**Background**

A research group studies rescue and clearing work in collapsed buildings and landslides, where people cannot safely go. For its own experiments it needs an unmanned, radio-controlled tracked excavator robot with two arms: a strong one that digs and lifts, and a finer one that picks and holds. Two machines are wanted a year.

**Goals**

- The digging arm lifts 150 kg at 4.2 m from the machine's centre. Its tool both scoops rubble and grips a pipe, with nobody going out to change it.
- The fine arm handles 50 kg at 3.7 m and grips pieces up to 300 mm wide.
- Each arm reaches all round the machine. Both can work on one spot, or on opposite sides.
- It drives at 2.5 km/h on the level and climbs a 20° ramp.
- The operators see the site from 10 m above the ground for two hours without a break.

**Constraints**

- Driving with its arms lowered fore and aft, it passes a gap 1.6 m wide and 2.2 m high.
- Mass: 3,300 kg at most.
- Lifting uses no more than 75 % of the tipping moment (ISO 10567).
- Installed power is 16 kW, with no outside supply. The group's controls and sensors run on 24 V.
- The fine arm's wrist takes the group's existing tools, which have the ISO 9409-1-100-6-M8 pattern.
- On a stop or a lost radio link, everything halts and raised arms stay up.
- Sensors, valves and plugs are IP44. The machine works in rain, dust and mud.
- Hoses and cables must not hang where reinforcing bars can catch them.
- The maker is a steel fabrication and machining workshop with a small team of fitters. At this volume it can make no moulds, casting patterns or press tools.

---

**What the loads ask**

The digging arm's load makes 150 × 9.81 × 4.7 = 6.9 kN m about the machine's centre at the reach I end up with. I estimate another 9.5 kN m for the arm's own weight, so 16.4 kN m in all. The machine tips over its rollers' outer flanges, 648 mm from the middle. At an estimated 2,950 kg that takes 2,950 × 9.81 × 0.648 = 18.8 kN m, and three quarters of it is 14 kN m. The loaded arm alone is over the limit, and this settles the layout.

**Decisions**

1. **Two decks on one axis.** With both arms on one deck, neither can reach out behind the other. With two decks side by side, each gets 800 mm of the 1.6 m width, and each arm's sweep is blocked by its neighbour. I stack them: the digging arm on the lower deck, the fine arm on the upper. Both turn endlessly, and the fine arm held out opposite takes about 4.8 kN m off, leaving 11.6 kN m. About 225 kg of ballast at 0.6 m would also do it, but the second arm is there anyway. A load-moment limiter reads the encoders, cylinder pressures and an inclinometer, and enforces 14 kN m.

2. **The same slewing stage twice.** Each deck has a bought 790 mm ball ring with 96 internal teeth, a 12-tooth pinion and a 750 N m motor: 750 × 8 = 6 kN m. The worst ring screw sees 4 × 14,000 / (24 × 0.65) = 3.6 kN, which is light for M12. Dowels and a bored motor register hold the gear centres. A central swivel with a slip ring passes oil and signals through each stage.

3. **Diesel-hydraulic drive.** A 16 kW diesel drives a 65 L/min pump at up to 210 bar. Its control holds it to 14 kW, so full flow is available only to 14 × 600 / 65 = 129 bar. Heavy and fast moves cannot all happen together. Each track motor gives 1,560 N m on a 156 mm pitch radius, or 10 kN. A 20° ramp needs 9.9 kN plus about 2.7 kN of rolling drag, against 20 kN.

4. **Digging arm: outside cylinders on welded boxes.** Outside cylinders have long levers. The boom is a cranked box 140 mm wide with 6 mm sides. Its 70 mm cylinder pushes 80.8 kN on a 246 mm lever at full reach, which gives 19.9 kN m against about 12.0 needed. At the ends of travel it gives 9.0 and 10.6 against about 6.7.

5. **A hand instead of a bucket.** A bucket with a thumb digs well but holds a pipe at one place only. Five fingers at 88 mm pitch lie side by side as a scoop 438 mm wide. The outer two swivel through 180° to oppose the others. A 25 mm cylinder pushes a rack past a 15 mm radius pinion: 10.3 kN × 15 mm = 155 N m out and 119 N m back. Digging faces are 6 mm wear steel of 450 HB.

6. **Fine arm: cylinders inside.** This arm reaches in among bars, so its cylinders and hoses lie within the boxes. The price is short levers. The upper arm is 156 mm wide. Its sides are 8 mm thick, because the box is open at both ends and the sides alone carry twist there. The 90 mm shoulder cylinder pushes 133.6 kN on 63.5 mm when the arm is level: 8.5 kN m against 5.5 (1.7 for the load, about 3.8 for the arm). At its lowest angle, −25°, it has 5.5 against 5.0. At the 240 bar relief setting the 35 mm pin sees 152.7 kN / (2 × 962 mm²) = 79 MPa in shear. Bending governs: at the cylinder's anchor it is 76.4 kN × 29.5 mm / 4,190 mm³ = 538 MPa, against a yield of 750 MPa for 42CrMo4 quenched and tempered, which the order must state.

7. **Parallel jaws.** Each jaw rides on two pairs of 240 mm links and stays parallel, opening to 2 × 240 × sin 47° = 351 mm. The rated 950 N m, shared by two jaws, squeezes about 2 kN on each. At a friction of 0.4 the rubber faces hold 1.6 kN against 0.49 kN of load.

8. **The view from above.** A 10 m mast would add to the tipping moment. A free drone would need 2 h × 408 W = 816 Wh on board, about 4.5 kg of cells on a machine of about 3 kg. I use a drone on a 12 m tether from a winch under the roof. With converter losses it draws about 453 W in hover, and the 1,524 Wh battery lasts 3.4 h.

9. **Holding when stopped.** The stop button, radio stop, limiter and watchdog open one contactor. The spring brakes then close on tracks and slews, and holding valves lock the cylinders. The drone lands, and its supply opens after 20 s.

**Axis moments, available against needed (kN m)**

Needs include my weight estimates. Slew and swing needs are for a 10° slope.

- Lower slew 5.0 against 2.4; upper slew 3.0 against 1.2
- Boom swing, worst end 4.3 against 2.2; shoulder swing, worst end 4.6 against 1.0
- Stick at its outer stop 6.5 against 4.4; hand curl, worst end 2.3 against 1.5
- Elbow at its outer stop 3.2 against 1.9
- Wrist pitch, worst end 0.76 against 0.55; forearm roll 1.0 against 0.5

**Making two a year**

- Links, decks and frames: laser- or plasma-cut S355 plate, rolled or folded where needed, and welded. Castings would need patterns.
- Most pivot bores are reamed, bored or ground in line after welding, which pulls plates out of true. Slewing seats carry 0.5 mm to grind off for the same reason.
- Headed pivot pins: 42CrMo4, turned, induction hardened and ground. Plain hinge pins are bought hardened. Bushes are bronze with grease, or bought PTFE-lined ones.
- Housing shells and doors: 2.5 mm sheet. Drone joints, node boxes and pulls: sintered nylon, which needs no mould.
- Bought: engine, pump, valves, tracks, rollers, slewing rings, 21 cylinders, two rotary actuators, sensors and drone electronics.

**Oil, current and service**

- The digging arm's valves stand on the lower deck and the hand's in its palm, so few lines cross the swivels.
- Hoses run inside boom, stick, upper arm and forearm, with loops at the joints, most of them sleeved.
- A 12 V alternator and battery feed a 24 V, 25 A converter.
- Two side doors come off: the left one for refuelling and the battery isolator, the right one for the oil tank and filter. Two covers in the lower skirt reach the valves and a control box.

**Order of assembly**

1. Weld, machine and paint the structures.
2. Fit rollers, idlers, travel drives and tracks.
3. Bolt on the lower ring and deck, its drive and valves, and the carrier for the upper ring. Pin on the boom's swing post and its cylinder.
4. Pin the shoulder post into the upper deck on the bench, bolt the upper ring to its carrier, then lower the deck on and fit the shoulder's swing cylinder and the slew drive.
5. Mount the upper valves, cooler, tanks, engine and electrics, then the housing.
6. Pin on boom, stick and hand; then the fine arm from shoulder to gripper.
7. Connect and flush the hoses, and rig the drone.

**Check against the brief**

- 150 kg at 4.2 m: met by calculation, but only with the fine arm held out opposite: load and arm alone make about 14.7 kN m there. Reach is 0.99 + 2.96 + 0.80 = 4.75 m.
- 50 kg at 3.7 m: reach met at 4.1 m. Lifting at the lowest shoulder angle isn't shown yet: the bare tenth in hand rests on estimated weights and leaves out friction and the hose guards. The arm must be weighed and the sum redone, with a longer shoulder lever if it falls short; then to be tested.
- 300 mm grip: met, 351 mm.
- Scoop and pipe grip with one tool: met in layout, as two fingers swivel to face the other three. The range of pipes and the force on them have still to be worked out.
- All-round reach, together or opposite: met, though the arms pass each other only with the boom lowered or the fine arm raised. The limiter stops both arms short of full reach on one side.
- 2.5 km/h: met, 2.9 km/h. 20° ramp: thrust met; grip and balance to be tested. The track's tread is smooth; if it slips in mud, a lugged one must replace it.
- View from 10 m for two hours: met by calculation, about 12 m and 3.4 h. The roof has no room for the drone, so it starts from the ground and is carried apart.
- Gap 1.6 × 2.2 m: met, 1.45 × 1.92 m.
- 3,300 kg: 2,950 kg estimated; to be weighed.
- 75 % of tipping: to be tested; the limiter is set to it on an estimated mass.
- 16 kW: met, by the one diesel. 24 V: not shown yet. Valve blocks 7.5 A, winch 2.5 A, controller 5.0 A, charger 6.3 A and roof sensors 2.4 A make 23.7 A of the converter's 25 A; the holding valves and small loads must be added to this sum, and a larger converter fitted if it passes 25 A.
- Tool pattern: met. The wrist actuator is ordered with the screw holes, the dowel hole and the 63 mm centring pilot, 8 mm deep, so the group's tools need no adapter. The gripper's two oil ports cross the same face. At 18 mm from the axis they would open into the pilot, where the gripper's flat plate cannot seal them, so they lie at 37 mm. Their O-rings, 8 mm across, reach from 33 to 41 mm, between the pilot's edge at 31.5 mm and the grip cylinder's at 42 mm.
- Halt and hold: met in layout, to be tested. The outer fingers' swivels are the weak spot: their holding valves sit in the palm, so a burst hose there frees a finger. Short steel pipes must replace the hoses from these valves to the two swivel cylinders, as both ends are fixed in the palm; how a fitter reaches the pipes' joints behind the valves has to be worked out.
- IP44: not yet named in the order lines for sensors, valves and plugs, where it must stand; to be tested. The vented housing is only IP23. The drone's electronics need sealed cases before it flies in rain.
- Hoses out of reach: met along the links, missed at the joints, at the digging arm's cylinders and between the centre frame and the travel motors, where lengths of them lie open. Steel guards must cover these lengths through each joint's whole travel; their clearances have to be worked out, and their weight eats into the fine arm's tenth in hand.

I have not yet put the swivel cylinders' steel pipes or the hose guards into the model that follows. Both hold up its release.

design.py (build123d, millimetres) builds the pieces and their assembly, and ends with product, the parts list, where each made piece names the folder of its shop programs. Part 1 of 6:

FILE: design.py
"""Dual-arm tracked disaster robot: two slewing decks on one axis, a digging arm with a scoop hand, a fine arm with a gripper, and a tethered drone.

Every link has its own frame: X along it (or forward), Y across, Z up. Side outlines are (x, z); plan outlines are (x, y).
"""
import functools
import math
from collections import defaultdict, namedtuple
from contextlib import contextmanager

from build123d import *


def polar(r, degrees, about=(0, 0)):
    return about[0] + r * math.cos(math.radians(degrees)), about[1] + r * math.sin(math.radians(degrees))


def heading(a, b):
    return math.degrees(math.atan2(b[1] - a[1], b[0] - a[0]))


def ring_of(d, count, start=0):
    return [polar(d / 2, start + 360 * k / count) for k in range(count)]


def grid(xs, ys):
    return [(x, y) for x in xs for y in ys]


# ======== Sizes

# ---- Materials and finishes
S355, S235, DC01, C45, CRMO, WEAR = "structural steel S355", "mild steel S235", "steel DC01", "steel C45", "alloy steel 42CrMo4", "wear steel 450 HB"
ALU, BRONZE, NYLON = "aluminium 6061-T6", "phosphor bronze", "PA12"
YELLOW, GREY, OLIVE, BLACK = "#e8d200 paint", "#3a3a3d paint", "#3f443d paint", "black paint"
EDGE_BREAK = 0.3  # every cut edge of sheet and plate is broken by this much at the bench; it is drawn square

# ---- Pivots
PIN, BOOM_PIN, KING_PIN = 35, 40, 50
PIN_PLAY, BUSH_PRESS, HINGE_PLAY, PIN_GROOVE = 0.06, 0.06, 0.04, 0.6
BUSH_CLOSE = 0.05  # a bush's bore is turned this much over, and closes by as much when it is pressed in
PIN_HEAD, KEEPER_T, KEEPER_OVER = 6, 8, 13
HEAD_FLAT, STOP_PLAY = 1.5, 0.3  # a flat on each pin's head, this far outside its shank, lies against a welded stop
BUSH_SEAT = {PIN: 42, BOOM_PIN: 50, KING_PIN: 60}  # H7
BUSH_LENGTH = {PIN: 30, BOOM_PIN: 45, KING_PIN: 40}
BUSH_FLANGE, END_PLAY = 3.5, 0.5
BOSS_D, BOSS_L, EYE_W = 56, 32, 54
SLIP = 0.4  # a cut hole over the boss or tube that is welded into it
PITCH = {3: 0.5, 4: 0.7, 5: 0.8, 6: 1, 8: 1.25, 10: 1.5, 12: 1.75, 18: 1.5}
CLEAR = {3: 3.4, 4: 4.5, 5: 5.5, 6: 6.6, 8: 9, 10: 11, 12: 13.5}
CAP_HEAD = {3: 5.5, 4: 7, 5: 8.5, 6: 10, 8: 13, 10: 16, 12: 18}
BUTTON_HEAD, WASHER_T, CABLE_HOLE = {5: 9.5, 6: 10.5}, 1.6, 12
# How far a hinge pin's groove lies from its middle, by diameter and length
PIN_SEATS = {(12, 85): 36.5, (12, 110): 49, (12, 135): 61.5, (16, 73): 31.5, (20, 50): 0, (20, 55): 20.5, (20, 170): 50.25, (35, 95): 37.5}

# ---- Cylinders, 210 bar; barrel and shortest are measured from the barrel's eye
BAR, RELIEF_BAR = 210, 240
Ram = namedtuple("Ram", "bore rod outer barrel shortest stroke pin eye_w")
SWING_RAM = Ram(60, 35, 72, 540, 660, 330, PIN, EYE_W)
BOOM_RAM = Ram(70, 40, 82, 650, 710, 440, PIN, EYE_W)
STICK_RAM = Ram(65, 35, 77, 700, 770, 525, PIN, EYE_W)
CURL_RAM = Ram(55, 30, 67, 640, 750, 425, PIN, EYE_W)
FINGER_RAM = Ram(45, 20, 51, 130, 146, 78, 16, 52)
POST_RAM = Ram(45, 22, 55, 335, 410, 222, PIN, EYE_W)
SHOULDER_RAM = Ram(90, 36, 102, 250, 499, 124, PIN, EYE_W)
ELBOW_RAM = Ram(80, 32, 92, 250, 357, 130, PIN, EYE_W)
WRIST_RAM = Ram(50, 22, 60, 245, 412, 136, 20, 30)
HOLDING_VALVE = (60, 44, 26)  # along the barrel, across it, and how far it stands out

# ---- Undercarriage; a track's frame lies midway between its wheels
GAUGE, TRACK_W, TRACK_R, WHEEL_R, WHEEL_X = 1170, 280, 215, 145, 715
CORE_BARS, CORE_R, CORE_D, SPROCKET_TEETH, SPROCKET_R, SPROCKET_T = 47, 156, 20, 12, 170, 20
FRAME_W, FRAME_T, FRAME_TOP, FRAME_LOW, FRAME_REAR = 150, 10, 117, -75, -520
ROLLERS, ROLLER_D, TREAD_W = [(x, -95) for x in (-400, 0, 400)], 100, 64
ROLLER_W, IDLER_HUB, YOKE_T, YOKE_X, BULKHEAD_X, SLIDE_FLANGE = 126, 98, 15, 545, 230, 4
MOTOR_PLATE_T, TRAVEL_SPIGOT, TRAVEL_DRUM = 20, 160, 190
TRAVEL_BOLTS, SPROCKET_BOLTS = ring_of(192, 9), ring_of(222, 9)
CROSS_X, CROSS_Z, CROSS_D, WEB_Y, EAR_Y, WEB_T, BLADE_EYE = 330, 280, 101.6, 228, 160, 20, (415, 245)
SLEEVE_D, SLEEVE_Y = 127, 330
SEAT_STOCK = 0.5  # ground off every face that seats a slewing ring, after welding
PEDESTAL_Z, SEAT_T, TORQUE_T, TORQUE_DROP, CORE_FLATS = 415 + 3 * SEAT_STOCK, 20 - SEAT_STOCK, 8, 148, 60
PEDESTAL_WALL, TRAVEL_HOSES = 60, (-150, 322)

# ---- Stability: the machine would tip over its rollers' outer flanges, and may use three quarters of that moment (ISO 10567), in N m
MASS_KG, TIPPING_LINE = 2950, (GAUGE + ROLLER_W) / 2
MOMENT_LIMIT = round(0.75 * MASS_KG * 9.81 * TIPPING_LINE / 1000, -3)

# ---- Slewing stages; both have the same ring, drive and swivel
MODULE, RING_TEETH, PINION_TEETH, SHIFT, BACKLASH = 6, 96, 12, 0.5, 0.3
RING_H, RING_STEP, RACE_D, RING_D, RING_SINK = 60, 8, 705, 790, 13
INNER_BOLTS, OUTER_BOLTS = ring_of(650, 24, 7.5), ring_of(760, 24, 7.5)
# Two dowels set each ring, and a bored register each motor: together they hold the gears' centres within 0.15
INNER_DOWELS, OUTER_DOWELS, DOWEL_HOLE, DOWEL_DEPTH, REGISTER_PLAY = ring_of(650, 2), ring_of(760, 2, 90), 8.1, 10, 0.05
WRENCH_HOLE = 26  # in each floor, over the inner bolts, which are slewed under it one by one
DRIVE_R, DRIVE_SPIGOT, DRIVE_FLANGE, DRIVE_BOLTS = MODULE * (RING_TEETH - PINION_TEETH) / 2, 110, 18, grid((62, -62), (62, -62))
PINION_Z, PINION_W = -86, 60
SWIVEL_D, SWIVEL_FLANGE, SWIVEL_BOLTS = 125, 10, ring_of(155, 4, 45)

# ---- Decks; azimuths are from +x of the product
DECK_R, SKIRT_T, FLOOR_T = 710, 10, 20
LOWER_FLOOR_T, UPPER_FLOOR_T = 30 - 2 * SEAT_STOCK, FLOOR_T - SEAT_STOCK
LOWER_AZIMUTH, UPPER_AZIMUTH = -32, -105
LOWER_FLOOR = PEDESTAL_Z + SEAT_T + RING_H + LOWER_FLOOR_T
UPPER_FLOOR, DECK_TOP, DECK_PLATE_T = 765, 965, 6
LOWER_SKIRT = (LOWER_FLOOR - 10, UPPER_FLOOR - FLOOR_T - 4)
LOWER_DRIVE_AT, UPPER_DRIVE_AT = 180, 90
CARRIER_D, CARRIER_FOOT, CARRIER_TOP = 700, 12 - SEAT_STOCK, UPPER_FLOOR - UPPER_FLOOR_T - RING_H - SEAT_T
SWING_X, BRACKET_Y, BRACKET_T, BRACKET_LUGS, KING_BOSS, KING_D = 880, 80, 20, (582, 715), (575, 742), 96
SWING_ANCHOR, ANCHOR_L, ANCHOR_D, HOSE_WAY, HOSE_WAY_D = (150, -440), 46, 112, (570, 655), 90
SWING_WINDOW, SWING_WINDOW_AT, SWING_WINDOW_Z = (250, 92), -25, 598
ANCHOR_TURN, ANCHOR_TAIL = 17, 200  # the gusset behind the anchor lies in line with the cylinder
HAND_HOLES, HAND_HOLE_HALF, HAND_HOLE_Z, COVER_T, COVER_SCREWS = (52, 96), 14, (545, 710), 3, grid((15.3, -15.3), (560, 695))  # to the valves and the node
VALVE_FEET, VALVE_FOOT = grid((110, -110), (45, -45)), 10
LOWER_VALVES, LOWER_NODE = Pos(330, 430) * Rot(0, 0, -35), Pos(-60, 540) * Rot(0, 0, 180)
BOARD, BOARD_T, BOARD_HOLES, BOARD_Z = (110, 80), 1.6, grid((50, -50), (35, -35)), 12
NODE_PORTS, PORT_Z = (-29, 0, 29), 18
NODE, NODE_H, NODE_WALL, NODE_EARS, LID_SCREWS = (150, 130), 42, 3, [(86, 0), (-86, 0)], grid((69, -69), (59, -59))

# ---- Swing post; its frame lies on the swing axis, at ground level
POST_LUG_T, POST_CHEEK_T, POST_Y, POST_BACK, POST_FRONT, POST_HEM, SWING_LIMITS = 25, 20, 84, 40, 195, 500, (-50, 50)
KING_EYE_D, POST_HOSES = 72, (66, 700)
POST_LOW, POST_HIGH = KING_BOSS[0] - BUSH_FLANGE - END_PLAY - POST_LUG_T, KING_BOSS[1] + BUSH_FLANGE + END_PLAY
SWING_EYE, LEVER_T, BOOM_FOOT, BOOM_RAM_FOOT = polar(210, -75), 15, (110, 855), (250, 650)
POST_BROW, POST_EAR_Y = ((138, POST_HIGH + POST_LUG_T), (POST_FRONT, 738)), EYE_W / 2 + END_PLAY + POST_LUG_T

# ---- Boom; its X runs from the foot pin to the tip pin
BOOM_L, BOOM_W, BOOM_T, BOOM_POSE, BOOM_LIMITS = 1990, 140, 6, 44, (-50, 70)
BOOM_BACK, BOOM_BELLY, BOOM_KNEE_R, FOOT_R, TIP_R = (940, 515), (920, 297), 280, 54, 46
BOOM_RAM_EYE, STICK_RAM_FOOT = (910, 230), (1100, 555)
FOOT_BOSS, FOOT_SEAM, FORK_SEAM, FORK_T = (80, 160), 160, 1730, 15
FORK_LAP = 70  # back and belly run on between the forks, so that the box ends where its sides are thick
LUG_T, LUG_Y, OUTLET_D = 10, 60, 54

# ---- Stick and tool linkage; the stick's X runs from the boom's tip to the hand's pin
STICK_L, STICK_W, STICK_POSE, STICK_LIMITS = 1100, 100, -101.5, (-155, -35)
STICK_DEEP, STICK_BELLY, NOSE_R, STICK_BOSS = (150, 142), -40, 40, (72, 132)
HEEL_EYE, CURL_RAM_FOOT, LINK_PIVOT = (-286, 82), (57, 255), (1000, 0)
SIDE_LINK, TOOL_LINK, COUPLER, LINK_T, TOOL_LINK_T, LINK_Y, HUB_D, HUB_L, SHORT_HUB = 240, 220, 140, 15, 12, 80, 60, 122, 37
HAND_POSE, HAND_LIMITS = 80, (-55, 125)

# ---- Hand; its X runs through both coupler pins. Five fingers lie side by side; the outer two swivel round to oppose the others
FINGERS, FINGER_PITCH, FINGER_W, FINGER_T, SIDE_T, RIB_T, FACE_T, GUARD_T = 5, 88, 86, 5, 6, 10, 6, 4
FINGER_PIN, JOINT_PIN, JOINT_SEAT, JOINT_PRESS, JOINT_GROOVE, JOINT_EYE, JOINT_COLLAR, JOINT_R = 16, 20, 23, 0.04, 17, 16, 28, 22
PALM_TOP, PALM_T, PALM_BACK, PALM_FRONT, PALM_Y, COMB_X, KNUCKLE_W = -51, 15, 22, 178, 125, 146, 73
PALM_UNDER, SPUR_TOP, SPUR_R, BROW_L = PALM_TOP - PALM_T, -183, 56, 48
PALM_BOX_Y, HAND_INLET, HAND_VALVE_BOLTS, HAND_VALVE_FACE = 100, -120, [(46, 44), (46, -44)], 62
GUARD_SCREW_YS, COMB_HOSE_Z, WALL_HOSES, FINGER_HOSE_Y = (85, 30, -30, -85), -130, (70, -148), 18
FINGER_ROOT, ROOT_LEVER, TIP_LEVER, ROOT_POSE, ROOT_LIMITS = (170, -172), 48, 52, -30, (-85, 5)
FINGER_JOINT, FINGER_BACK, FINGER_BELLY, TIP_POSE, TIP_LIMITS = (201, -4), (0, 198, 74), (24, 172), -60, (-106, -16)
FINGER_SEAM, FINGER_END, RIB_BACK, RIB_HORN = 204, 405, 86, -16
# Both barrels are pinned in a finger's first segment, and push to close it: one against the knuckle, the other between the second segment's ribs
ROOT_ANCHOR, ROOT_HORN, TIP_ANCHOR, TIP_HORN = (182, 32), polar(ROOT_LEVER, 50, FINGER_ROOT), polar(TIP_LEVER, 28, FINGER_JOINT), (185, 51)
KNUCKLE_LOCK, RIB_LOCK = (ROOT_HORN, 50), (TIP_HORN, 90)

# ---- Swivels of the outer fingers: a cylinder pushes a rack past a pinion on the knuckle's shaft. Plan sizes are from that shaft
THUMB_AXIS, THUMB_MODULE, THUMB_BACKLASH, THUMB_SWING, THUMB_PLAY = (88, 160), 2.5, 0.15, 180, 0.2
THUMB_JOURNAL, THUMB_SQUARE, SQUARE_PLAY, THUMB_FOOT, DRY_WALL = 25, 21, 0.06, 20, 1.5
RACK_Z, RACK_H, RACK_BACK, RACK_ROD, RACK_END, PINION_ROOM = -83, 22, 35.5, 26, 56.5, 40
CASE_FLOOR, CASE_R, CASE_NECK, CASE_SCREWS = RACK_Z - RACK_H / 2, 26, 4, [(5, -27), (6, 48)]
CASE_LOW = CASE_FLOOR - PALM_T
KNUCKLE_TOP, KNUCKLE_LOW, KNUCKLE_BACK, HUB_TS = CASE_LOW - DRY_WALL - THUMB_PLAY, SPUR_TOP + DRY_WALL + THUMB_PLAY, 18, (20, 15)
THUMB_RAM, THUMB_NOSE, THUMB_STUD = Ram(25, 12, 32, 71, 0, 48, 0, 0), (18, 13), (8, 12)  # the threads of its nose and its rod, and their lengths

# ---- Upper deck and what stands on it
RECESS, RECESS_T, WALL_TOP = [(580, 385), (580, 325), (400, 146)], 10, DECK_TOP - DECK_PLATE_T
POST_X, SHOULDER_BOSS, SHOULDER_LUGS, POST_ANCHOR, TAIL = 540, (852.5, 952.5), (869, 930), (335, -520), 215
SHOULDER_NOSE, SHOULDER_ROOT_Y, SHOULDER_WEB_T = 64, 128, 6
STIFFENER_X, DRAINS = 275, ring_of(1340, 3, 75)
HOOD_BOLTS = [(-200, 642), (-200, -642), (0, 672), (0, -672)]
ENGINE, ENGINE_FEET, MOUNT_H, CRANK_Z, PUMP_BOLTS, EXHAUST = Pos(-375, 20), grid((170, -170), (185, -185)), 40, 150, [(73, 150), (-73, 150)], (-165, 90)
COOLER, COOLER_FEET, CORE, CORE_Z = Pos(-365, 365), [(-120, 60), (110, 60)], (-140, 130, -45, 40), (20, 490)
FAN, FAN_D, DUCT_T, DUCT_GAP = (0, 250, 280), 290, 2.5, 3
VENT_SLOTS, VENT_W, VENT_PITCH, VENT_Z, VENT_FROM = 28, 0.9, 1.2, (985, 1215), (119.5, 207.2)  # degrees; 0.07 m2 each way
TANK, TANK_H, TANK_T, TANK_AT, TANK_FEET = (300, 200), 370, 8, (-30, 497), grid((168, -168), (20, 80))
SUCTION, SUCTION_D, SUCTION_L, SUCTION_R, SUCTION_FOOT = (-60, 182), 38, 45, 80, 25  # it draws from just over the middle of the floor
SUCTION_HOLE = SUCTION_D + 0.3
FILLER, FILLER_BOLTS, SHELF_BOLTS = (40, 0), [(85, 0), (-5, 0)], [(110, -122), (-110, -122)]
SHELF_Z, SHELF_T = UPPER_FLOOR + TANK_H + 2 * TANK_T, 6
UPPER_VALVES, BATTERY, BATTERY_FEET = Pos(10, -200), Pos(195, 0), [(0, 135), (0, -135)]
FILTER, ACCUMULATOR, POT_FEET = Pos(-265, -540) * Rot(0, 0, 90), Pos(200, -225), [(58, 0), (-58, 0)]  # the filter stands behind the right door
TILT_SENSOR, TILT_FEET = (180, 230), [(180, 265), (180, 195)]
SHELF_UNITS = {  # place and size
    "tether battery": ((-73, -215), (170, 250, 165)), "controller": ((95, -235), (150, 200, 90)), "converter": ((-125, 0), (90, 90, 50)),
    "stop contactor": ((155, 100), (60, 70, 65)), "tether switchbox": ((-125, 160), (80, 130, 70)), "battery isolator": ((160, 250), (60, 60, 60)),
}
SHELF, BATTERY_PAD, SHIELD_H = (-175, 195, -392, 392), 8, 185
UPPER_NODE, WINCH, WINCH_FEET = Pos(97, -45), Pos(20, 250), grid((55, -55), (45, -45))
SPOOL_Z, SPOOL_D, SPOOL_CORE, SPOOL_L, WINCH_T, WINCH_BOLTS = 95, 160, 100, 130, 6, [(35, 0), (-35, 0)]

# ---- Housing: a drum cut by sloping facets (azimuth, distance from the axis low down, that height, distance at the roof)
HOOD_R, HOOD_T, ROOF_Z, ROOF_T, HOOD_ROUND, HOOD_BEVEL = 696, 2.5, 1495, 6, 70, (30, 25)
FRONT, CORNER, FLANK, REAR = (0, 385, DECK_TOP, 200), (27, 465, DECK_TOP, 328), (90, 700, 1075, 440), (180, 700, 1260, 435)
DOOR_X, DOOR_GAP, JAMB_T, DOOR_SCREWS, DOOR_PULL = (-270, 75), 4, 6, grid((-250, 55), (190, 420)), (-15, 140)
HATCH, HATCH_T, HATCH_LAP, HATCH_GRIP = (-300, 110, -290, 290), 4, 30, (-170, -20, 200, 250)
HATCH_SCREWS = grid((HATCH[0] + 14, HATCH[1] - 14), (HATCH[2] + 14, 0, HATCH[3] - 14))
FAIRLEAD, GUIDE_D, GUIDE_R, GUIDE_RISE, GUIDE_DROP, GUIDE_RUN = (-365, 205), 14, 70, 15, 95, 150
GUIDE_TURN = 7  # aims at the spool's middle, in place of a level wind
STOP_BUTTON = (250, 200)  # on the rear facet, away from the exhaust
ANTENNA = (-350, -60)  # on the roof, behind the sensors

# ---- Roof sensors: place and bearing
CAMERAS = [((100, -345), -62), ((100, 345), -22), ((-350, 345), 108), ((-350, -345), -165)]
STALK_H, STALK_BOLTS, CAMERA_DIP = 140, [(24, 0), (-24, 0)], 24
SCANNER, SCANNER_DIP, SCANNER_BOLTS = Pos(-55, -150) * Rot(0, 0, -58), 18, [(0, 68), (0, -68)]
RAMP_L, RAMP_W, SCANNER_BASE_H = 220, 164, 112
LIDAR, INFRARED, MAST_H = Pos(10, 50), Pos(-225, 25) * Rot(0, 0, 33), 185

# ---- Shoulder post; its frame lies on its upright axis, at ground level
POST_POSE, POST_LIMITS, SHOULDER = -2.5, (-30, 30), (155, 975)
SHOULDER_HORN, SHOULDER_LOCK = polar(72, -50, SHOULDER), 115
TAIL_Z, CAP_Z = SHOULDER_BOSS[0] - BUSH_FLANGE - END_PLAY - FLOOR_T, SHOULDER_BOSS[1] + BUSH_FLANGE + END_PLAY
CHEEK_T, CHEEK_Y, DRY_SEAT, DRY_PRESS = 20, EYE_W / 2 + END_PLAY, 39, 0.08
COWL, COWL_Y, COWL_TOP, COWL_SCREWS = (40, 240), 68.5, 942, grid((CHEEK_Y + CHEEK_T / 2, -CHEEK_Y - CHEEK_T / 2), (862, 894))

# ---- Upper arm; its X runs from the shoulder to the elbow
ARM_L, ARM_W, ARM_T, ARM_POSE, ARM_LIMITS = 1715, 156, 4, 28.5, (-25, 85)
ARM_SIDE_T = 8  # the box is open at both ends for its cylinders, so there the sides alone carry its twist
ARM_BELLY, ARM_EAVE, ARM_RIDGE, RIDGE_W, ARM_RAKE = -58, 85, 158, 84, 138
HIP_X, HIP_RUN, HIP_Z = (100, ARM_L - 62), 98, 106  # the hips stop short of the eaves, so that the cylinders go in under them
SHOULDER_ANCHOR, ELBOW_ANCHOR = (560, 53), (ARM_L - 420, 60)
BAR_PIN_L, BAR_PIN_FLAT, BAR_PIN_SCREWS = 114, 12, [(43, 0), (-43, 0)]
BRIDGE_L, BRIDGE_T, ARM_BRIDGE_T = 70, 15, 25
ARM_VALVES, FOREARM_VALVES, SERVO_BOLTS = 932, 330, [(40, 0), (-40, 0)]
ARM_OPENING, ARM_COVER, ARM_COVER_SCREWS = (220, 88), (256, 124), grid((-110, -37, 37, 110), (53, -53))  # in the belly; the manifold comes out on the cover

# ---- Elbow drum and forearm; the drum's axis lies DRUM_RISE above the elbow
ELBOW_POSE, ELBOW_LIMITS, ELBOW_HORN, ELBOW_FOOT = -81.5, (-130, -10), polar(72, 157), 100
SHOULDER_HORN_LOCK, ELBOW_HORN_LOCK = (SHOULDER_HORN, 0), (ELBOW_HORN, heading((0, 0), ELBOW_HORN))
ELBOW_R, ELBOW_FAN, ELBOW_VISOR, VISOR_T = 103, 212, (129, 153), 2  # the cheeks fan out round the cylinder's eye
DRUM_RISE, DRUM_D, DRUM_T, DRUM, COLLAR_D, COLLAR, ROOT_T = 190, 219, 10, (-41, 150), 240, (166, 198), 12
DRUM_FRONT_T = COLLAR[0] - DRUM[1] - 1
DRUM_SCREWS, ROLL_BOLTS, COLLAR_BOLTS, ROOT_BOLTS = ring_of(DRUM_D - DRUM_T, 6), ring_of(172, 8), ring_of(100, 8), ring_of(212, 8, 22.5)
FOREARM_L, FOREARM_W, FOREARM_H, FORK_L, FORK_R, TAPER_L, ROLL_LIMITS = 955, 170, 132, 130, 38, 200, (-90, 90)
WRIST_ANCHOR, PRONG_T, ARM_HOSE_HOLE, DRUM_HOSES = (FOREARM_L - 480, 20), 8, 36, (-6, 36)

# ---- Wrist and gripper; X runs from the pitch axis along the tool
WRIST_POSE, WRIST_LIMITS, WRIST_HORN, WRIST_Y, SHROUD_T = -37, (-70, 70), polar(70, -96), 76, 4
WRIST_BOSS_L, PRONG_PLAY, WRIST_HOSES = 40, 0.5, 28
BARREL_D, BARREL_T, WRIST_LID, WRIST_PLATE, TOOL_FACE, GRIP_END = 194, 5, 60, (170, 185), 260, 385
WRIST_BOLTS, TOOL_BOLTS = ring_of(146, 6), ring_of(100, 6, 30)  # at the tool the screws, dowel and pilot of ISO 9409-1-100-6-M8
TOOL_PILOT = (63, 8)  # H7, and its depth; the oil ports lie outside it, on the flat face
WRIST_LID_T, HORN_LOCK, OIL_PORTS = 15, (WRIST_HORN, -110), [(0, 37), (0, -37)]
GRIP_BOLTS, GRIP_RAM_BOLTS, DOWEL_SEAT = grid((78, -78), (20, -20)), ring_of(67, 6), 7.98  # the dowel is pressed into the gripper's plate
# Jaw linkage: (along the tool, out from its axis)
OUTER_PIVOT, INNER_PIVOT, JAW_LINK, JAW_POSE, JAW_LIMITS = (420, 80), (450, 20), 240, 40, (0.3, 47)
CRANK, CRANK_ANGLE, PUSH_LINK, CROSSHEAD_Y, JAW_PIN, JAW_SEAT, JAW_T = 45, -128, 28, 40, 12, 14, 12
CHEEK_LOCKS, PUSH_LOCK, JAW_LOCK = [(OUTER_PIVOT, 60), (INNER_PIVOT, 15)], ((0, 0), 115), ((0, 0), -120)
CRANK_LOCKS = [(polar(CRANK, CRANK_ANGLE), -85), ((JAW_LINK, 0), 45)]
JAW_FACE, JAW_END, PAD_W, PAD_GROOVES, FACING_T, CRANK_WEB_T, SPACER_D = -INNER_PIVOT[1], 112, 110, range(32, 104, 16), 4, 6, 20

DRONE = Pos(130, 2806, 3854) * Rot(0, 0, 14) * Rot(0, 5, 0) * Rot(36, 0, 0) * Rot(0, 0, -135)
GUARD, GUARD_R, GUARD_TOP, GUARD_H, ROD_D, BOW = 780, 120, -16, 150, 6, (12, 9)
ARM_ANGLES, TUBE_D, TUBE, BOOM_TUBE = (45, 135, 225, 315), 20, (35, 505), (45, 345)
ROTOR_R, PROP_D, HUB_H, HUB_T, HUB_SCREWS = 275, 381, 26, 1.5, [(0, 55), (0, -55), (-55, 0)]
CONVERTER_ANGLES, CONVERTER_R, CONVERTER_SCREWS, FEED_R, FEED_HOLE = (135, 225), 34, [(38, 21), (38, -21)], 22, 10
SPAR_PINS, SPAR_HOLE = (72, ROTOR_R), 3.2  # cross pins, bedded in the joints' epoxy, set each arm in the hub and its motor on the arm
GIMBAL_BOX, DRIVER_R = 185, 165
TETHER_D, TETHER_WAY = 5, [(340, 700, 1840), (330, 880, 1960), (230, 2100, 2740), (190, 2450, 2990)]
MOTOR_Z, MOTOR_BOLTS, PROP_Z, PROP_BOLTS, PROP_POSES = -16, [(0, 16.5), (0, -16.5)], -30, [(0, 6), (0, -6)], (88, 70, 80, 62)


# ======== Sketch and feature helpers

Eye = namedtuple("Eye", "x y r")
PIECES = {}


def both_ways(*corners):
    """Corners on the +y side, then their mirror images in the reverse order."""
    return [*corners, *(c._replace(y=-c.y) if isinstance(c, Eye) else (c[0], -c[1], *c[2:]) for c in corners[::-1] if c[1])]


def outline(*corners):
    """A sketch through corners: (x, y) is sharp, (x, y, r) is rounded, and an Eye is wrapped round."""
    if sum(a[0] * b[1] - a[1] * b[0] for a, b in zip(corners, corners[1:] + corners[:1])) < 0:
        corners = corners[::-1]
    sides = []
    for a, b in zip(corners, corners[1:] + corners[:1]):
        ra, rb = (c.r if isinstance(c, Eye) else 0 for c in (a, b))
        heading = math.degrees(math.atan2(b[1] - a[1], b[0] - a[0]) + math.asin((ra - rb) / math.dist(a[:2], b[:2])))
        sides.append([polar(ra, heading - 90, a), polar(rb, heading - 90, b), heading])
    for k, corner in enumerate(corners):
        if len(corner) == 3 and not isinstance(corner, Eye):
            back = corner[2] * abs(math.tan(math.radians(sides[k][2] - sides[k - 1][2]) / 2))
            sides[k - 1][1], sides[k][0] = polar(-back, sides[k - 1][2], corner), polar(back, sides[k][2], corner)
    with BuildSketch() as sketch:
        with BuildLine():
            for before, side in zip(sides[-1:] + sides, sides):
                if math.dist(before[1], side[0]) > 1e-6:
                    TangentArc(before[1], side[0], tangent=polar(1, before[2]))
                Line(side[0], side[1])
        make_face()
    return sketch.sketch


def strip(line, t, r):
    """The section of a folded sheet: its middle line, thickness and inside radius."""
    heads = [math.degrees(math.atan2(b[1] - a[1], b[0] - a[0])) for a, b in zip(line, line[1:])]
    faces = []
    for side in (1, -1):
        face = [polar(side * t / 2, heads[0] + 90, line[0])]
        for point, before, after in zip(line[1:], heads, heads[1:]):
            turn = (after - before + 180) % 360 - 180
            face.append((*polar(side * t / 2 / math.cos(math.radians(turn / 2)), before + turn / 2 + 90, point), r if turn * side > 0 else r + t))
        faces.append([*face, polar(side * t / 2, heads[-1] + 90, line[-1])])
    return outline(*faces[0], *faces[1][::-1])


def disc(d):
    with BuildSketch() as sketch:
        Circle(d / 2)
    return sketch.sketch


def oblong(x0, x1, y0, y1, r=0):
    return outline(*[(x, y, r) if r else (x, y) for x, y in ((x0, y0), (x1, y0), (x1, y1), (x0, y1))])


def centred(size, r):
    return oblong(-size[0] / 2, size[0] / 2, -size[1] / 2, size[1] / 2, r)


def plate(shape, t, holes=(), windows=(), plane=Plane.XY):
    """A flat plate; holes are (diameter, places). It stands on Plane.XY, and lies evenly about any other plane."""
    with BuildPart() as part:
        with BuildSketch(plane):
            add(shape)
            for window in windows:
                add(window, mode=Mode.SUBTRACT)
            for d, places in holes:
                with Locations(*[tuple(p[:2]) for p in places]):
                    Circle(d / 2, mode=Mode.SUBTRACT)
        if plane == Plane.XY:
            extrude(amount=t)
        else:
            extrude(amount=t / 2, both=True)
    return part.part


def side_plate(shape, t, holes=(), windows=()):
    return plate(shape, t, holes, windows, Plane.XZ)


def turned(*profile, arc=360):
    """A profile of (diameter, z) corners, revolved about Z."""
    with BuildPart() as part:
        with BuildSketch(Plane.XZ):
            add(outline(*[(d / 2, z) for d, z in profile]))
        revolve(axis=Axis.Z, revolution_arc=arc)
    return part.part


def sleeve(outer, bore, length, c=1):
    """A turned tube about z = 0, with lead-in chamfers."""
    z = length / 2
    return turned((bore, c - z), (bore + 2 * c, -z), (outer - 2 * c, -z), (outer, c - z), (outer, z - c), (outer - 2 * c, z), (bore + 2 * c, z), (bore, z - c))


def skin(faces, t):
    """Sheet of thickness t, laid on the outside of the faces."""
    with BuildPart() as part:
        for face in faces:
            add(Solid.thicken(face, t))
    return part.part


def block(x0, x1, y0, y1, z0, z1, r=0, mode=Mode.ADD):
    """Feature: a box, its upright edges rounded by r."""
    add(plate(oblong(x0, x1, y0, y1, r), z1 - z0).moved(Pos(0, 0, z0)), mode=mode)


def stud(d, a, b, places=((0, 0),), axis="z", mode=Mode.ADD):
    """Feature: cylinders from a to b along an axis; places are in the two other coordinates."""
    k = "xyz".index(axis)
    way = [i == k for i in range(3)]
    add([Solid.make_cylinder(d / 2, abs(b - a), Plane((*p[:k], min(a, b), *p[k:2]), z_dir=tuple(map(float, way)))) for p in places], mode=mode)


def bore(d, a, b, places=((0, 0),), axis="z"):
    stud(d, a, b, places, axis, Mode.SUBTRACT)


def tapped(d, mouth, end, places=((0, 0),), axis="z"):
    """Feature: blind threads, drilled four pitches deeper."""
    bore(d, mouth, end, places, axis)
    bore(round(d - PITCH[d], 1), mouth, end + math.copysign(4 * PITCH[d], end - mouth), places, axis)


def countersunk(d, top, places=((0, 0),)):
    """Feature: holes for ISO 10642 screws, from z = top down through z = 0."""
    head, hole = 2.24 * d, CLEAR[d]
    tool = turned((0, 0), (hole, 0), (hole, top - (head - hole) / 2), (head, top), (0, top))
    add([tool.moved(Pos(*p)) for p in places], mode=Mode.SUBTRACT)


def threads(d, a, b, places=((0, 0),), axis="z", male=False, pitch=None):
    k = "xyz".index(axis)
    return [{"male": male, "d": d, "pitch": pitch or PITCH[d], "from": [*p[:k], a, *p[k:2]], "to": [*p[:k], b, *p[k:2]]} for p in places]


def listed(entry, more=""):
    def note(function):
        make = functools.cache(function)
        make.piece = function.__name__[5:].replace("_", " ").capitalize() + more
        PIECES[make.piece] = entry if "bought" in entry else {"folder": function.__name__[5:], **entry}
        return make
    return note


def made(material, finish=YELLOW):
    return listed({"material": material, "finish": finish})


def bought(what, grams=None, finish=None, material="steel", **more):
    return listed({"bought": what, **({"grams": grams, "material": material} if grams else {}), **({"finish": finish} if finish else {}), **more})


def screw(what, **more):
    """The machine shakes, so its machine screws are set with medium-strength thread lock."""
    return listed({"bought": what, **more}, ", thread lock")


# ======== Standard parts

def socket_screw(d, top, *profile):
    with BuildPart() as part:
        add(turned(*profile))
        with BuildSketch(Plane.XY.offset(top)):
            RegularPolygon(0.36 * d, 6)
        extrude(amount=-0.4 * d, mode=Mode.SUBTRACT)
    return part.part


def cap_screw(d, length):
    return socket_screw(d, d, (0, -length), (d, -length), (d, 0), (CAP_HEAD[d], 0), (CAP_HEAD[d], d), (0, d))


def sunk_screw(d, length):
    return socket_screw(d, 0, (0, -length), (d, -length), (d, -0.62 * d), (2.24 * d, 0), (0, 0))


def button_screw(d, length):
    head = BUTTON_HEAD[d]
    return socket_screw(d, 0.55 * d, (0, -length), (d, -length), (d, 0), (head, 0), (head, 0.1 * d), (0.78 * head, 0.36 * d), (0.8 * d, 0.55 * d), (0, 0.55 * d))


def grub_screw(d, length):
    return socket_screw(d, 0, (0, -length), (0.7 * d, -length), (d, 0.15 * d - length), (d, 0), (0, 0))


def dowel(d, length):
    m6 = d + 0.015
    return turned((0, 0), (0.8 * d, 0), (m6, 0.1 * d), (m6, length - 0.1 * d), (0.8 * d, length), (0, length))


def hinge_pin(d, length):
    """A plain pin about z = 0, with a ring groove for its set screw."""
    shank, floor, end, seat = d - HINGE_PLAY, d - 2 * PIN_GROOVE, length / 2, PIN_SEATS[d, length]
    return turned((0, -end), (shank - 2, -end), (shank, 1 - end), (shank, seat - 2.45), (floor, seat - 1.85), (floor, seat + 1.85), (shank, seat + 2.45), (shank, end - 1), (shank - 2, end), (0, end))


def hardened_pin(d, length, finish="steel"):
    def note(function):
        make = bought(f"hinge pin {d} e6 x {length}, 100Cr6 hardened to 58 HRC and ground, with set screw groove", round(0.00617 * d * d * length), finish)(function)
        make.size = d, length
        return make
    return note


def lock_holes(places, y=0, d=5):
    """Feature: threads from pin holes in a side outline outward; places are (point, angle). One plate of a pair takes the set screw, the other grease."""
    add([Solid.make_cylinder(d / 2, 45, Plane(xz(point, y), z_dir=xz(polar(1, angle)))) for point, angle in places], mode=Mode.SUBTRACT)


def locking(solid, places, d=5):
    with BuildPart() as part:
        add(solid)
        lock_holes(places, d=d)
    return part.part


def tapped_sleeve(outer, inner, length, thread):
    """A boss with a thread through its wall along +X, for a grease nipple or a set screw."""
    with BuildPart() as part:
        add(sleeve(outer, inner, length))
        bore(thread, 0, outer, axis="x")
    return part.part


@screw("ISO7380 M5x12", finish=YELLOW)
def make_button_screw_5x12():
    return button_screw(5, 12)


@screw("ISO7380 M6x10", finish=YELLOW)
def make_button_screw_6x10():
    return button_screw(6, 10)


@screw("ISO7380 M6x12", finish=YELLOW)
def make_button_screw_6x12():
    return button_screw(6, 12)


@screw("ISO7380 M6x16", finish=YELLOW)
def make_button_screw_6x16():
    return button_screw(6, 16)


@screw("ISO4762 M3x8")
def make_cap_screw_3x8():
    return cap_screw(3, 8)


@screw("ISO4762 M6x12")
def make_cap_screw_6x12():
    return cap_screw(6, 12)


@screw("ISO4762 M6x16")
def make_cap_screw_6x16():
    return cap_screw(6, 16)


@screw("ISO4762 M8x16")
def make_cap_screw_8x16():
    return cap_screw(8, 16)


@screw("ISO4762 M8x25")
def make_cap_screw_8x25():
    return cap_screw(8, 25)


@screw("ISO4762 M10x25")
def make_cap_screw_10x25():
    return cap_screw(10, 25)


@screw("ISO4762 M10x30")
def make_cap_screw_10x30():
    return cap_screw(10, 30)


@screw("ISO4762 M12x30")
def make_cap_screw_12x30():
    return cap_screw(12, 30)


@screw("ISO4762 M12x35")
def make_cap_screw_12x35():
    return cap_screw(12, 35)


@screw("ISO4762 M12x55")
def make_cap_screw_12x55():
    return cap_screw(12, 55)


@screw("ISO4762 M12x65")
def make_cap_screw_12x65():
    return cap_screw(12, 65)


@screw("ISO4762 M12x90")
def make_cap_screw_12x90():
    return cap_screw(12, 90)


@bought("ISO2338 8x20")
def make_dowel_8x20():
    return dowel(8, 20)


@bought("ISO2338 3x26")
def make_dowel_3x26():
    return dowel(3, 26)


@screw("ISO4026 M5x6")
def make_grub_screw_5x6():
    return grub_screw(5, 6)


@screw("ISO4026 M6x10")
def make_grub_screw_6x10():
    return grub_screw(6, 10)


@screw("ISO4026 M10x20")
def make_grub_screw_10x20():
    return grub_screw(10, 20)


@hardened_pin(12, 85)
def make_hinge_pin_12x85():
    return hinge_pin(12, 85)


@hardened_pin(12, 110)
def make_hinge_pin_12x110():
    return hinge_pin(12, 110)


@hardened_pin(12, 135)
def make_hinge_pin_12x135():
    return hinge_pin(12, 135)


@hardened_pin(16, 73, YELLOW)
def make_hinge_pin_16x73():
    return hinge_pin(16, 73)


@bought("hinge pin 20 s6 x 86, 100Cr6 hardened to 58 HRC and ground, with set screw groove", 210, YELLOW)
def make_hinge_pin_20x86():
    """Pressed into both sides of a finger; a screw in a collar or a cylinder's eye stands in its groove, so that it cannot walk."""
    d, end = JOINT_PIN + JOINT_PRESS, FINGER_W / 2
    return turned(*both_ways((0, end), (d - 0.6, end), (d, end - 0.5), (d, 3.5), (JOINT_GROOVE, 3.5)))


@hardened_pin(20, 50)
def make_hinge_pin_20x50():
    return hinge_pin(20, 50)


@hardened_pin(20, 55)
def make_hinge_pin_20x55():
    return hinge_pin(20, 55)


@hardened_pin(20, 170)
def make_hinge_pin_20x170():
    return hinge_pin(20, 170)


@hardened_pin(35, 95, YELLOW)
def make_hinge_pin_35x95():
    return hinge_pin(35, 95)


@screw("ISO10642 M8x25")
def make_sunk_screw_8x25():
    return sunk_screw(8, 25)


@screw("ISO10642 M10x25", finish=YELLOW)
def make_sunk_screw_10x25():
    return sunk_screw(10, 25)


@bought("ISO4762 M6x12")
def make_nylon_patch_screw():
    """For the units in plastic cases, which liquid thread lock would crack."""
    return cap_screw(6, 12)


@bought("ISO4762 M6x20")
def make_long_nylon_patch_screw():
    return cap_screw(6, 20)


@bought("ISO7380 M6x10", finish=YELLOW)
def make_nylon_patch_door_screw():
    """The doors come off for every refuelling, so their screws lock by a patch that can be used again."""
    return button_screw(6, 10)


@bought("ISO7089 M6")
def make_washer():
    return plate(disc(12), WASHER_T, [(6.4, [(0, 0)])])


@bought("grease nipple DIN 71412 A, M6", 3, "zinc steel", threads=threads(6, 0, -6, male=True))
def make_grease_nipple():
    with BuildPart() as part:
        add(turned((0, -6), (6, -6), (6, 3), (4.5, 5), (6.5, 8), (4, 9.5), (0, 9.5)))
        add(plate(outline(*ring_of(8, 6)), 3))
    return part.part


@bought("membrane cable bush, EPDM, grips 5 to 7, for a 12 hole", 1, "black rubber", "rubber")
def make_cable_bush():
    return turned((7, 2), (17, 2), (17, 0), (CABLE_HOLE + 0.6, 0), (CABLE_HOLE + 0.6, -3), (CABLE_HOLE - 1, -4), (7, -4))


@bought("TAPPING 2.9x9.5")
def make_tapping_screw():
    return turned((0, -9.5), (0.6, -9.5), (2.9, -7.2), (2.9, 0), (5.5, 0), (5.5, 1.4), (3.6, 2.4), (0, 2.4))


# ======== Pins, keepers, bushes and bosses

def pivot_pin(d, length):
    """A headed pin, with a flat that keeps it from turning in its ears; its keeper is screwed to the far end."""
    shank, head = d - PIN_PLAY, d + KEEPER_OVER
    with BuildPart() as part:
        add(turned((0, -length), (shank - 2, -length), (shank, 2 - length), (shank, 0), (head, 0), (head, PIN_HEAD - 1), (head - 2, PIN_HEAD), (0, PIN_HEAD)))
        tapped(10, -length, 20 - length)
        block(d / 2 + HEAD_FLAT, head, -head, head, 0, PIN_HEAD, mode=Mode.SUBTRACT)
    return part.part


def keeper(d):
    outer = d + KEEPER_OVER
    with BuildPart() as part:
        add(turned((0, 0), (outer, 0), (outer, KEEPER_T - 1), (outer - 2, KEEPER_T), (0, KEEPER_T)))
        countersunk(10, KEEPER_T)
    return part.part


def bush(d):
    seat, z, flange, hole = BUSH_SEAT[d] + BUSH_PRESS, -BUSH_LENGTH[d], BUSH_SEAT[d] + 14, d + BUSH_CLOSE
    return turned((hole + 1, z), (seat - 1, z), (seat, z + 1.5), (seat, 0), (flange, 0), (flange, BUSH_FLANGE), (hole + 1, BUSH_FLANGE), (hole, BUSH_FLANGE - 0.5), (hole, z + 0.5))


@made(S355)
def make_pin_stop():
    """A segment of a boss's rim; its straight edge lies on x = 0."""
    with BuildPart() as part:
        stud(BOSS_D, 0, PIN_HEAD, [(-PIN / 2 - HEAD_FLAT - STOP_PLAY, 0)])
        block(0, BOSS_D, -16, 16, 0, PIN_HEAD, mode=Mode.INTERSECT)
    return part.part


@made(S355)
def make_keeper():
    return keeper(PIN)


@made(S355)
def make_boom_keeper():
    return keeper(BOOM_PIN)


@made(S355)
def make_king_keeper():
    return keeper(KING_PIN)


@made(BRONZE, "bronze")
def make_bush():
    return bush(PIN)


@made(BRONZE, "bronze")
def make_boom_bush():
    return bush(BOOM_PIN)


@made(BRONZE, "bronze")
def make_king_bush():
    return bush(KING_PIN)


@made(S355)
def make_lug_boss():
    return sleeve(BOSS_D, PIN, BOSS_L)


# ======== Cylinders: the barrel runs from its eye along +X, the rod from its eye along -X, and the pins lie along Z

def ram_lengths(ram):
    """The eye's radius, where the cap and the bore begin, and the piston's length."""
    return (0.8 * ram.pin, 1.2 * ram.pin, 1.2 * ram.pin + 14, 24) if ram.pin > 16 else (14, 20, 26, 12)


def ram_barrel(ram, valve=0):
    """valve: the side, +Y or -Y, on which a holding valve is flanged to the barrel; else it is a cartridge in the cap."""
    eye, cap, floor, piston = ram_lengths(ram)
    with BuildPart() as part:
        stud(2 * eye, -ram.eye_w / 2, ram.eye_w / 2)
        stud(1.2 * ram.pin, 0, cap, axis="x")
        stud(ram.outer, cap, ram.barrel, axis="x")
        if ram == FINGER_RAM:
            chamfer(part.edges().sort_by(Axis.X)[-1], 8)
        if ram.barrel > 500:
            stud(ram.outer + 6, ram.barrel - 30, ram.barrel, axis="x")
        if valve:
            length, width, height = HOLDING_VALVE
            block(cap + 4, cap + 4 + length, 0, valve * (ram.outer / 2 + height), -width / 2, width / 2)
        bore(ram.bore, floor, floor + piston + ram.stroke, axis="x")
        bore(ram.rod + 0.2, floor, ram.barrel, axis="x")
        bore(ram.pin, -ram.eye_w, ram.eye_w)
    return part.part


def ram_rod(ram):
    eye, _, floor, piston = ram_lengths(ram)
    with BuildPart() as part:
        stud(2 * eye, -ram.eye_w / 2, ram.eye_w / 2)
        stud(ram.rod, floor - ram.shortest, 0, axis="x")
        stud(ram.bore - 0.2, floor - ram.shortest, floor + piston - ram.shortest, axis="x")
        bore(ram.pin, -ram.eye_w, ram.eye_w)
    return part.part


RELIEF = f"{RELIEF_BAR} bar relief valves on both ports"
SERVO_RAM = "flanged holding valve (a poppet on each port, shut without current), low-friction seals"


def cylinder(ram, part, kind="holding valve", **more):
    """The catalogue line of a cylinder; its weight is that of its steel, fittings and oil."""
    what = f"hydraulic cylinder {ram.bore}/{ram.rod} x {ram.stroke}, {BAR} bar, with self-lubricating bushes in both eyes, stroke encoder, two pressure sensors, {RELIEF} and {kind}"
    if part == "barrel":
        return bought(what, round(0.00617 * ((ram.outer ** 2 - 0.9 * ram.bore ** 2) * ram.barrel + 0.4 * ram.outer ** 3) + 0.00785 * math.prod(HOLDING_VALVE) * (kind == SERVO_RAM), -1), YELLOW, **more)
    return bought(what, round(0.00617 * (ram.rod ** 2 * ram.shortest + 0.6 * ram.bore ** 3), -1), "chrome", **more)


# ======== Undercarriage

def core_bars():
    """The steel cores along the track's pitch line, starting behind the sprocket."""
    bend, run, places = math.pi * CORE_R, 2 * WHEEL_X, []
    for k in range(CORE_BARS):
        s = (k * 2 * (bend + run) / CORE_BARS + bend / 2) % (2 * (bend + run))
        way, s = (1, s) if s < bend + run else (-1, s - bend - run)
        x, z = polar(CORE_R, 90 + 180 * s / bend, (-WHEEL_X, 0)) if s < bend else (s - bend - WHEEL_X, -CORE_R)
        places.append((way * x, way * z))
    return places


@bought("rubber track 280 x 82 x 47, made to order, smooth tread, steel cords and cores", 125000, "#1e2a45 rubber", "rubber")
def make_track():
    def loop(r):
        return outline(Eye(-WHEEL_X, 0, r), Eye(WHEEL_X, 0, r))
    with BuildPart() as part:
        add(side_plate(loop(TRACK_R), TRACK_W))
        chamfer([e for f in part.faces().filter_by(Axis.Y) for e in f.edges()], 8)
        add(side_plate(loop(WHEEL_R), TRACK_W), mode=Mode.SUBTRACT)
        add(side_plate(loop(SPROCKET_R), SPROCKET_T + 6), mode=Mode.SUBTRACT)
        stud(CORE_D, -SPROCKET_T, SPROCKET_T, core_bars(), "y")
        guide = side_plate(loop(WHEEL_R + 1), 16, windows=[loop(WHEEL_R - 18)])
        add([guide.moved(side) for side in sides(TREAD_W / 2 + 10)])
    return part.part


@made(S355)
def make_frame_wall():
    lugs = [c for x, z in ROLLERS for c in ((x - 55, FRAME_LOW, 15), Eye(x, z, 34), (x + 55, FRAME_LOW, 15))]
    shape = outline((FRAME_REAR, FRAME_TOP), (FRAME_REAR, FRAME_LOW, 10), *lugs, Eye(WHEEL_X + 20, 0, -FRAME_LOW), (YOKE_X + 50, FRAME_TOP))
    slot = outline(Eye(WHEEL_X - 30, 0, (PIN + SLIP) / 2), Eye(WHEEL_X + 20, 0, (PIN + SLIP) / 2))
    return side_plate(shape, FRAME_T, [(CLEAR[12], ROLLERS)], [slot])


@made(S355)
def make_frame_top():
    return plate(oblong(FRAME_REAR, YOKE_X + 50, FRAME_T - FRAME_W / 2, FRAME_W / 2 - FRAME_T), FRAME_T)


@made(S355)
def make_bulkhead():
    return plate(oblong(FRAME_T - FRAME_W / 2, FRAME_W / 2 - FRAME_T, -60, FRAME_TOP - FRAME_T), YOKE_T, [(30 + SLIP, [(0, 0)])], plane=Plane.YZ)


@made(S355)
def make_motor_plate():
    reach = WHEEL_X + FRAME_REAR + 120
    return side_plate(outline(Eye(0, 0, 122), (reach, -55, 10), (reach, FRAME_TOP - 15, 10)), MOTOR_PLATE_T, [(TRAVEL_SPIGOT + SLIP, [(0, 0)]), (CLEAR[12], TRAVEL_BOLTS)])


ROLLER = "mini excavator track roller 100, triple flange, hardened, oil-filled for life, with metal face seals, M12 shaft ends"
IDLER = "mini excavator idler 290, hardened, oil-filled for life, with metal face seals, M12 shaft ends"


def wheel(hub, *rim):
    """A shell on its shaft, between the shaft's two seal collars; rim is one half of its outside."""
    return turned(*both_ways((PIN + 0.1, hub / 2 - 14.1), (52.4, hub / 2 - 14.1), (52.4, hub / 2 - 2), *rim))

def wheel_shaft(hub):
    with BuildPart() as part:
        add(turned(*both_ways((0, hub / 2), (50, hub / 2), (52, hub / 2 - 1), (52, hub / 2 - 14), (PIN, hub / 2 - 14))))
        for side in (1, -1):
            tapped(12, side * hub / 2, side * (hub / 2 - 28))
    return part.part


def shaft_threads(hub):
    return threads(12, hub / 2, hub / 2 - 28) + threads(12, -hub / 2, 28 - hub / 2)


ROLLER_HUB = FRAME_W - 2 * FRAME_T


@bought(ROLLER, 4300, YELLOW)
def make_roller():
    edge, guide = ROLLER_W / 2, TREAD_W / 2 + 20
    return wheel(ROLLER_HUB, (ROLLER_D - 2, edge), (ROLLER_D, edge - 1), (ROLLER_D, guide), (62, guide), (62, TREAD_W / 2), (ROLLER_D - 6, TREAD_W / 2), (ROLLER_D, TREAD_W / 2 - 3))


@bought(IDLER, 24000, YELLOW)
def make_idler():
    return wheel(IDLER_HUB, (80, IDLER_HUB / 2 - 2), (80, TREAD_W / 2), (2 * WHEEL_R - 6, TREAD_W / 2), (2 * WHEEL_R, TREAD_W / 2 - 3))


@bought(ROLLER, 1200, "steel", threads=shaft_threads(ROLLER_HUB))
def make_roller_axle():
    return wheel_shaft(ROLLER_HUB)


@bought(IDLER, 950, "steel", threads=shaft_threads(IDLER_HUB))
def make_idler_axle():
    return wheel_shaft(IDLER_HUB)


@made(C45)
def make_idler_slide():
    """Bolted to the yoke through the frame's slot, in which it slides."""
    z, head = IDLER_HUB / 2 + YOKE_T - FRAME_W / 2 - END_PLAY, PIN + KEEPER_OVER
    return turned((CLEAR[12], z), (PIN - 2, z), (PIN, z + 1), (PIN, 0), (head, 0), (head, SLIDE_FLANGE - 1), (head - 2, SLIDE_FLANGE), (CLEAR[12], SLIDE_FLANGE))


@made(S355)
def make_yoke_arm():
    return side_plate(outline((YOKE_X, -40), Eye(WHEEL_X, 0, 40), (YOKE_X, 40)), YOKE_T, [(CLEAR[12], [(WHEEL_X, 0)])])


@made(S355)
def make_yoke_bridge():
    y = IDLER_HUB / 2
    return plate(oblong(-y, y, -40, 40), YOKE_T, [(30 + SLIP, [(0, 0)])], plane=Plane.YZ)


@bought("track tensioner: grease cylinder with 18 kN recoil spring", 7500, BLACK)
def make_tensioner():
    with BuildPart() as part:
        stud(30, BULKHEAD_X - YOKE_T, YOKE_X + YOKE_T, axis="x")
        stud(80, BULKHEAD_X, BULKHEAD_X + 200, axis="x")
        stud(55, BULKHEAD_X, YOKE_X, axis="x")
    return part.part


TRAVEL_DRIVE = "hydraulic travel motor 13 cm3 with planetary reducer 45:1, parking brake, face seals and encoder, 1800 N m"


@bought(TRAVEL_DRIVE, 21000, GREY, threads=threads(12, -FRAME_W / 2, -55, TRAVEL_BOLTS))
def make_travel_motor():
    with BuildPart() as part:
        add(turned((0, -190), (130, -190), (150, -175), (150, -95), (TRAVEL_SPIGOT, -92), (TRAVEL_SPIGOT, -FRAME_W / 2), (216, -FRAME_W / 2), (216, -55), (130, -55), (130, 30), (0, 30)))
        bore(12, -FRAME_W / 2, -55, TRAVEL_BOLTS)
    return part.part


@bought(TRAVEL_DRIVE, 17000, YELLOW, threads=threads(12, -SPROCKET_T / 2, -30, SPROCKET_BOLTS))
def make_travel_drum():
    with BuildPart() as part:
        add(turned((0, 30.2), (130.2, 30.2), (130.2, -54), (176, -54), (176, -30), (244, -30), (244, -SPROCKET_T / 2), (TRAVEL_DRUM, -SPROCKET_T / 2), (TRAVEL_DRUM, 85), (170, 95), (0, 95)))
        bore(12, -30, 0, SPROCKET_BOLTS)
    return part.part


@made(WEAR)
def make_sprocket():
    gap = outline(Eye(CORE_R, 0, CORE_D / 2 + 1), (SPROCKET_R + 5, -30), (SPROCKET_R + 5, 30))
    gaps = [gap.rotate(Axis.Z, 360 * k / SPROCKET_TEETH) for k in range(SPROCKET_TEETH)]
    return plate(disc(2 * SPROCKET_R), SPROCKET_T, [(TRAVEL_DRUM + SLIP, [(0, 0)]), (CLEAR[12], SPROCKET_BOLTS)], gaps)


@made(S355, "#55555a paint")
def make_cross_tube():
    return side_plate(disc(CROSS_D), GAUGE - FRAME_W, [(CROSS_D - 20, [(0, 0)])])


def cross_sleeve(length):
    return side_plate(disc(SLEEVE_D), length, [(CROSS_D + SLIP, [(0, 0)])])


@made(S355, "#55555a paint")
def make_centre_sleeve():
    return cross_sleeve(2 * EAR_Y - WEB_T)


@made(S355, "#55555a paint")
def make_cross_collar():
    """Thickens a cross tube where it leaves the centre frame."""
    return cross_sleeve(SLEEVE_Y - WEB_Y - WEB_T / 2)


@made(S355, GREY)
def make_centre_web():
    shape = outline((-290, PEDESTAL_Z), Eye(-CROSS_X, CROSS_Z, 72), (-200, 260, 60), (200, 260, 60), Eye(CROSS_X, CROSS_Z, 72), Eye(*BLADE_EYE, 36), (400, 340, 40), (290, PEDESTAL_Z))
    return side_plate(shape, WEB_T, [(CROSS_D + SLIP, grid((CROSS_X, -CROSS_X), [CROSS_Z])), (30, [BLADE_EYE]), (60, [TRAVEL_HOSES])])


@made(S355, GREY)
def make_towing_ear():
    return side_plate(outline(Eye(CROSS_X, CROSS_Z, 72), Eye(*BLADE_EYE, 36)), WEB_T, [(CROSS_D + SLIP, [(CROSS_X, CROSS_Z)]), (30, [BLADE_EYE])])


@made(S355, GREY)
def make_centre_wall():
    return plate(oblong(WEB_T / 2 - WEB_Y, WEB_Y - WEB_T / 2, 260, PEDESTAL_Z), FRAME_T, plane=Plane.YZ)


@made(S355, GREY)
def make_pedestal():
    return plate(disc(750), SEAT_T, [(570, [(0, 0)]), (12, INNER_BOLTS), (DOWEL_HOLE, INNER_DOWELS)])


def pedestal_wall(half):
    """Four arcs between the centre webs make a drum under the raceway."""
    return rolled(CARRIER_D / 2, SKIRT_T, PEDESTAL_Z - PEDESTAL_WALL, PEDESTAL_Z, -half, half)


@made(S355, GREY)
def make_pedestal_end_wall():
    return pedestal_wall(math.degrees(math.asin((2 * WEB_Y - WEB_T) / CARRIER_D)))


@made(S355, GREY)
def make_pedestal_side_wall():
    return pedestal_wall(math.degrees(math.acos((2 * WEB_Y + WEB_T) / (CARRIER_D - 2 * SKIRT_T))))


def core_slot():
    return oblong(-45, 45, -(CORE_FLATS + 1) / 2, (CORE_FLATS + 1) / 2, 5)


@made(S355, GREY)
def make_torque_plate():
    return plate(oblong(-75, 75, WEB_T / 2 - WEB_Y, WEB_Y - WEB_T / 2), TORQUE_T, windows=[core_slot()])


# ======== Slewing stages

def involute(teeth, root, tip, thicker, module=MODULE):
    """The outline of a spur gear of 20 degrees, with a tooth on +X; thicker is added at the pitch circle."""
    pitch, angle = module * teeth / 2, math.radians(20)
    base = pitch * math.cos(angle)

    def half(r):
        roll = math.acos(min(base / r, 1))
        thick = module * (math.pi / 2 + 2 * SHIFT * math.tan(angle)) + thicker
        return math.degrees(thick / 2 / pitch + math.tan(angle) - angle - math.tan(roll) + roll)
    low = max(base, root)
    radii = [low + (tip - low) * (k / 5) ** 1.5 for k in range(6)]
    arc, foot = Edge.make_three_point_arc, half(root) + (2.5 if root < base else 0)
    tooth = [arc(*[polar(tip, side * half(tip)) for side in (-1, 0, 1)]), arc(*[polar(root, a) for a in (foot, 180 / teeth, 360 / teeth - foot)])]
    for side in (-1, 1):
        flank = [polar(r, side * half(r)) for r in radii]
        if root < base:
            tooth += [Edge.make_spline(flank), arc(flank[0], polar(root + 0.7 * module / MODULE, side * (half(root) + 0.8)), polar(root, side * foot))]
        else:
            tooth.append(arc(flank[0], flank[3], flank[5]))
    return Face(Wire([edge.rotate(Axis.Z, 360 * k / teeth) for k in range(teeth) for edge in tooth]))


def splines(play):
    """ISO 14 straight-sided splines, 8 x 32 x 36."""
    w, inner, outer = 3 - play, 16 - play, 18 - 10 * play
    flank = [(inner, math.degrees(math.asin(w / inner))), (outer, math.degrees(math.asin(w / outer)))]
    return outline(*[polar(r, 45 * k + a) for k in range(8) for r, a in [(r, -a) for r, a in flank] + flank[::-1]])


SLEWING_RING = "four-point ball slewing bearing 790 x 570 x 60, internal gear module 6, 96 teeth, sealed"


@bought(SLEWING_RING, 44000, "blackened steel")
def make_slewing_gear_ring():
    pitch, top = MODULE * RING_TEETH / 2, RING_H - RING_STEP
    with BuildPart() as part:
        add(turned((0, 0), (RACE_D - 2, 0), (RACE_D - 2, 20), (RACE_D + 18, 30), (RACE_D - 2, 40), (RACE_D - 2, top), (0, top)))
        extrude(involute(RING_TEETH, pitch + (SHIFT - 0.95) * MODULE, pitch + (SHIFT + 1.25) * MODULE, 0), amount=RING_H, dir=(0, 0, 1), mode=Mode.SUBTRACT)
        bore(CLEAR[12], 0, top, INNER_BOLTS)
        bore(20, top - RING_SINK, top, INNER_BOLTS)
        bore(8, 0, DOWEL_DEPTH, INNER_DOWELS)
    return part.part


@bought(SLEWING_RING, 39000, "blackened steel", threads=threads(12, RING_H, RING_STEP, OUTER_BOLTS))
def make_slewing_outer_ring():
    with BuildPart() as part:
        add(turned((RACE_D + 2, RING_STEP), (RING_D, RING_STEP), (RING_D, RING_H), (RACE_D + 2, RING_H), (RACE_D + 2, 38.3), (RACE_D + 18.6, 30), (RACE_D + 2, 21.7)))
        bore(12, 0, RING_H, OUTER_BOLTS)
        bore(8, RING_H - DOWEL_DEPTH, RING_H, OUTER_DOWELS)
    return part.part
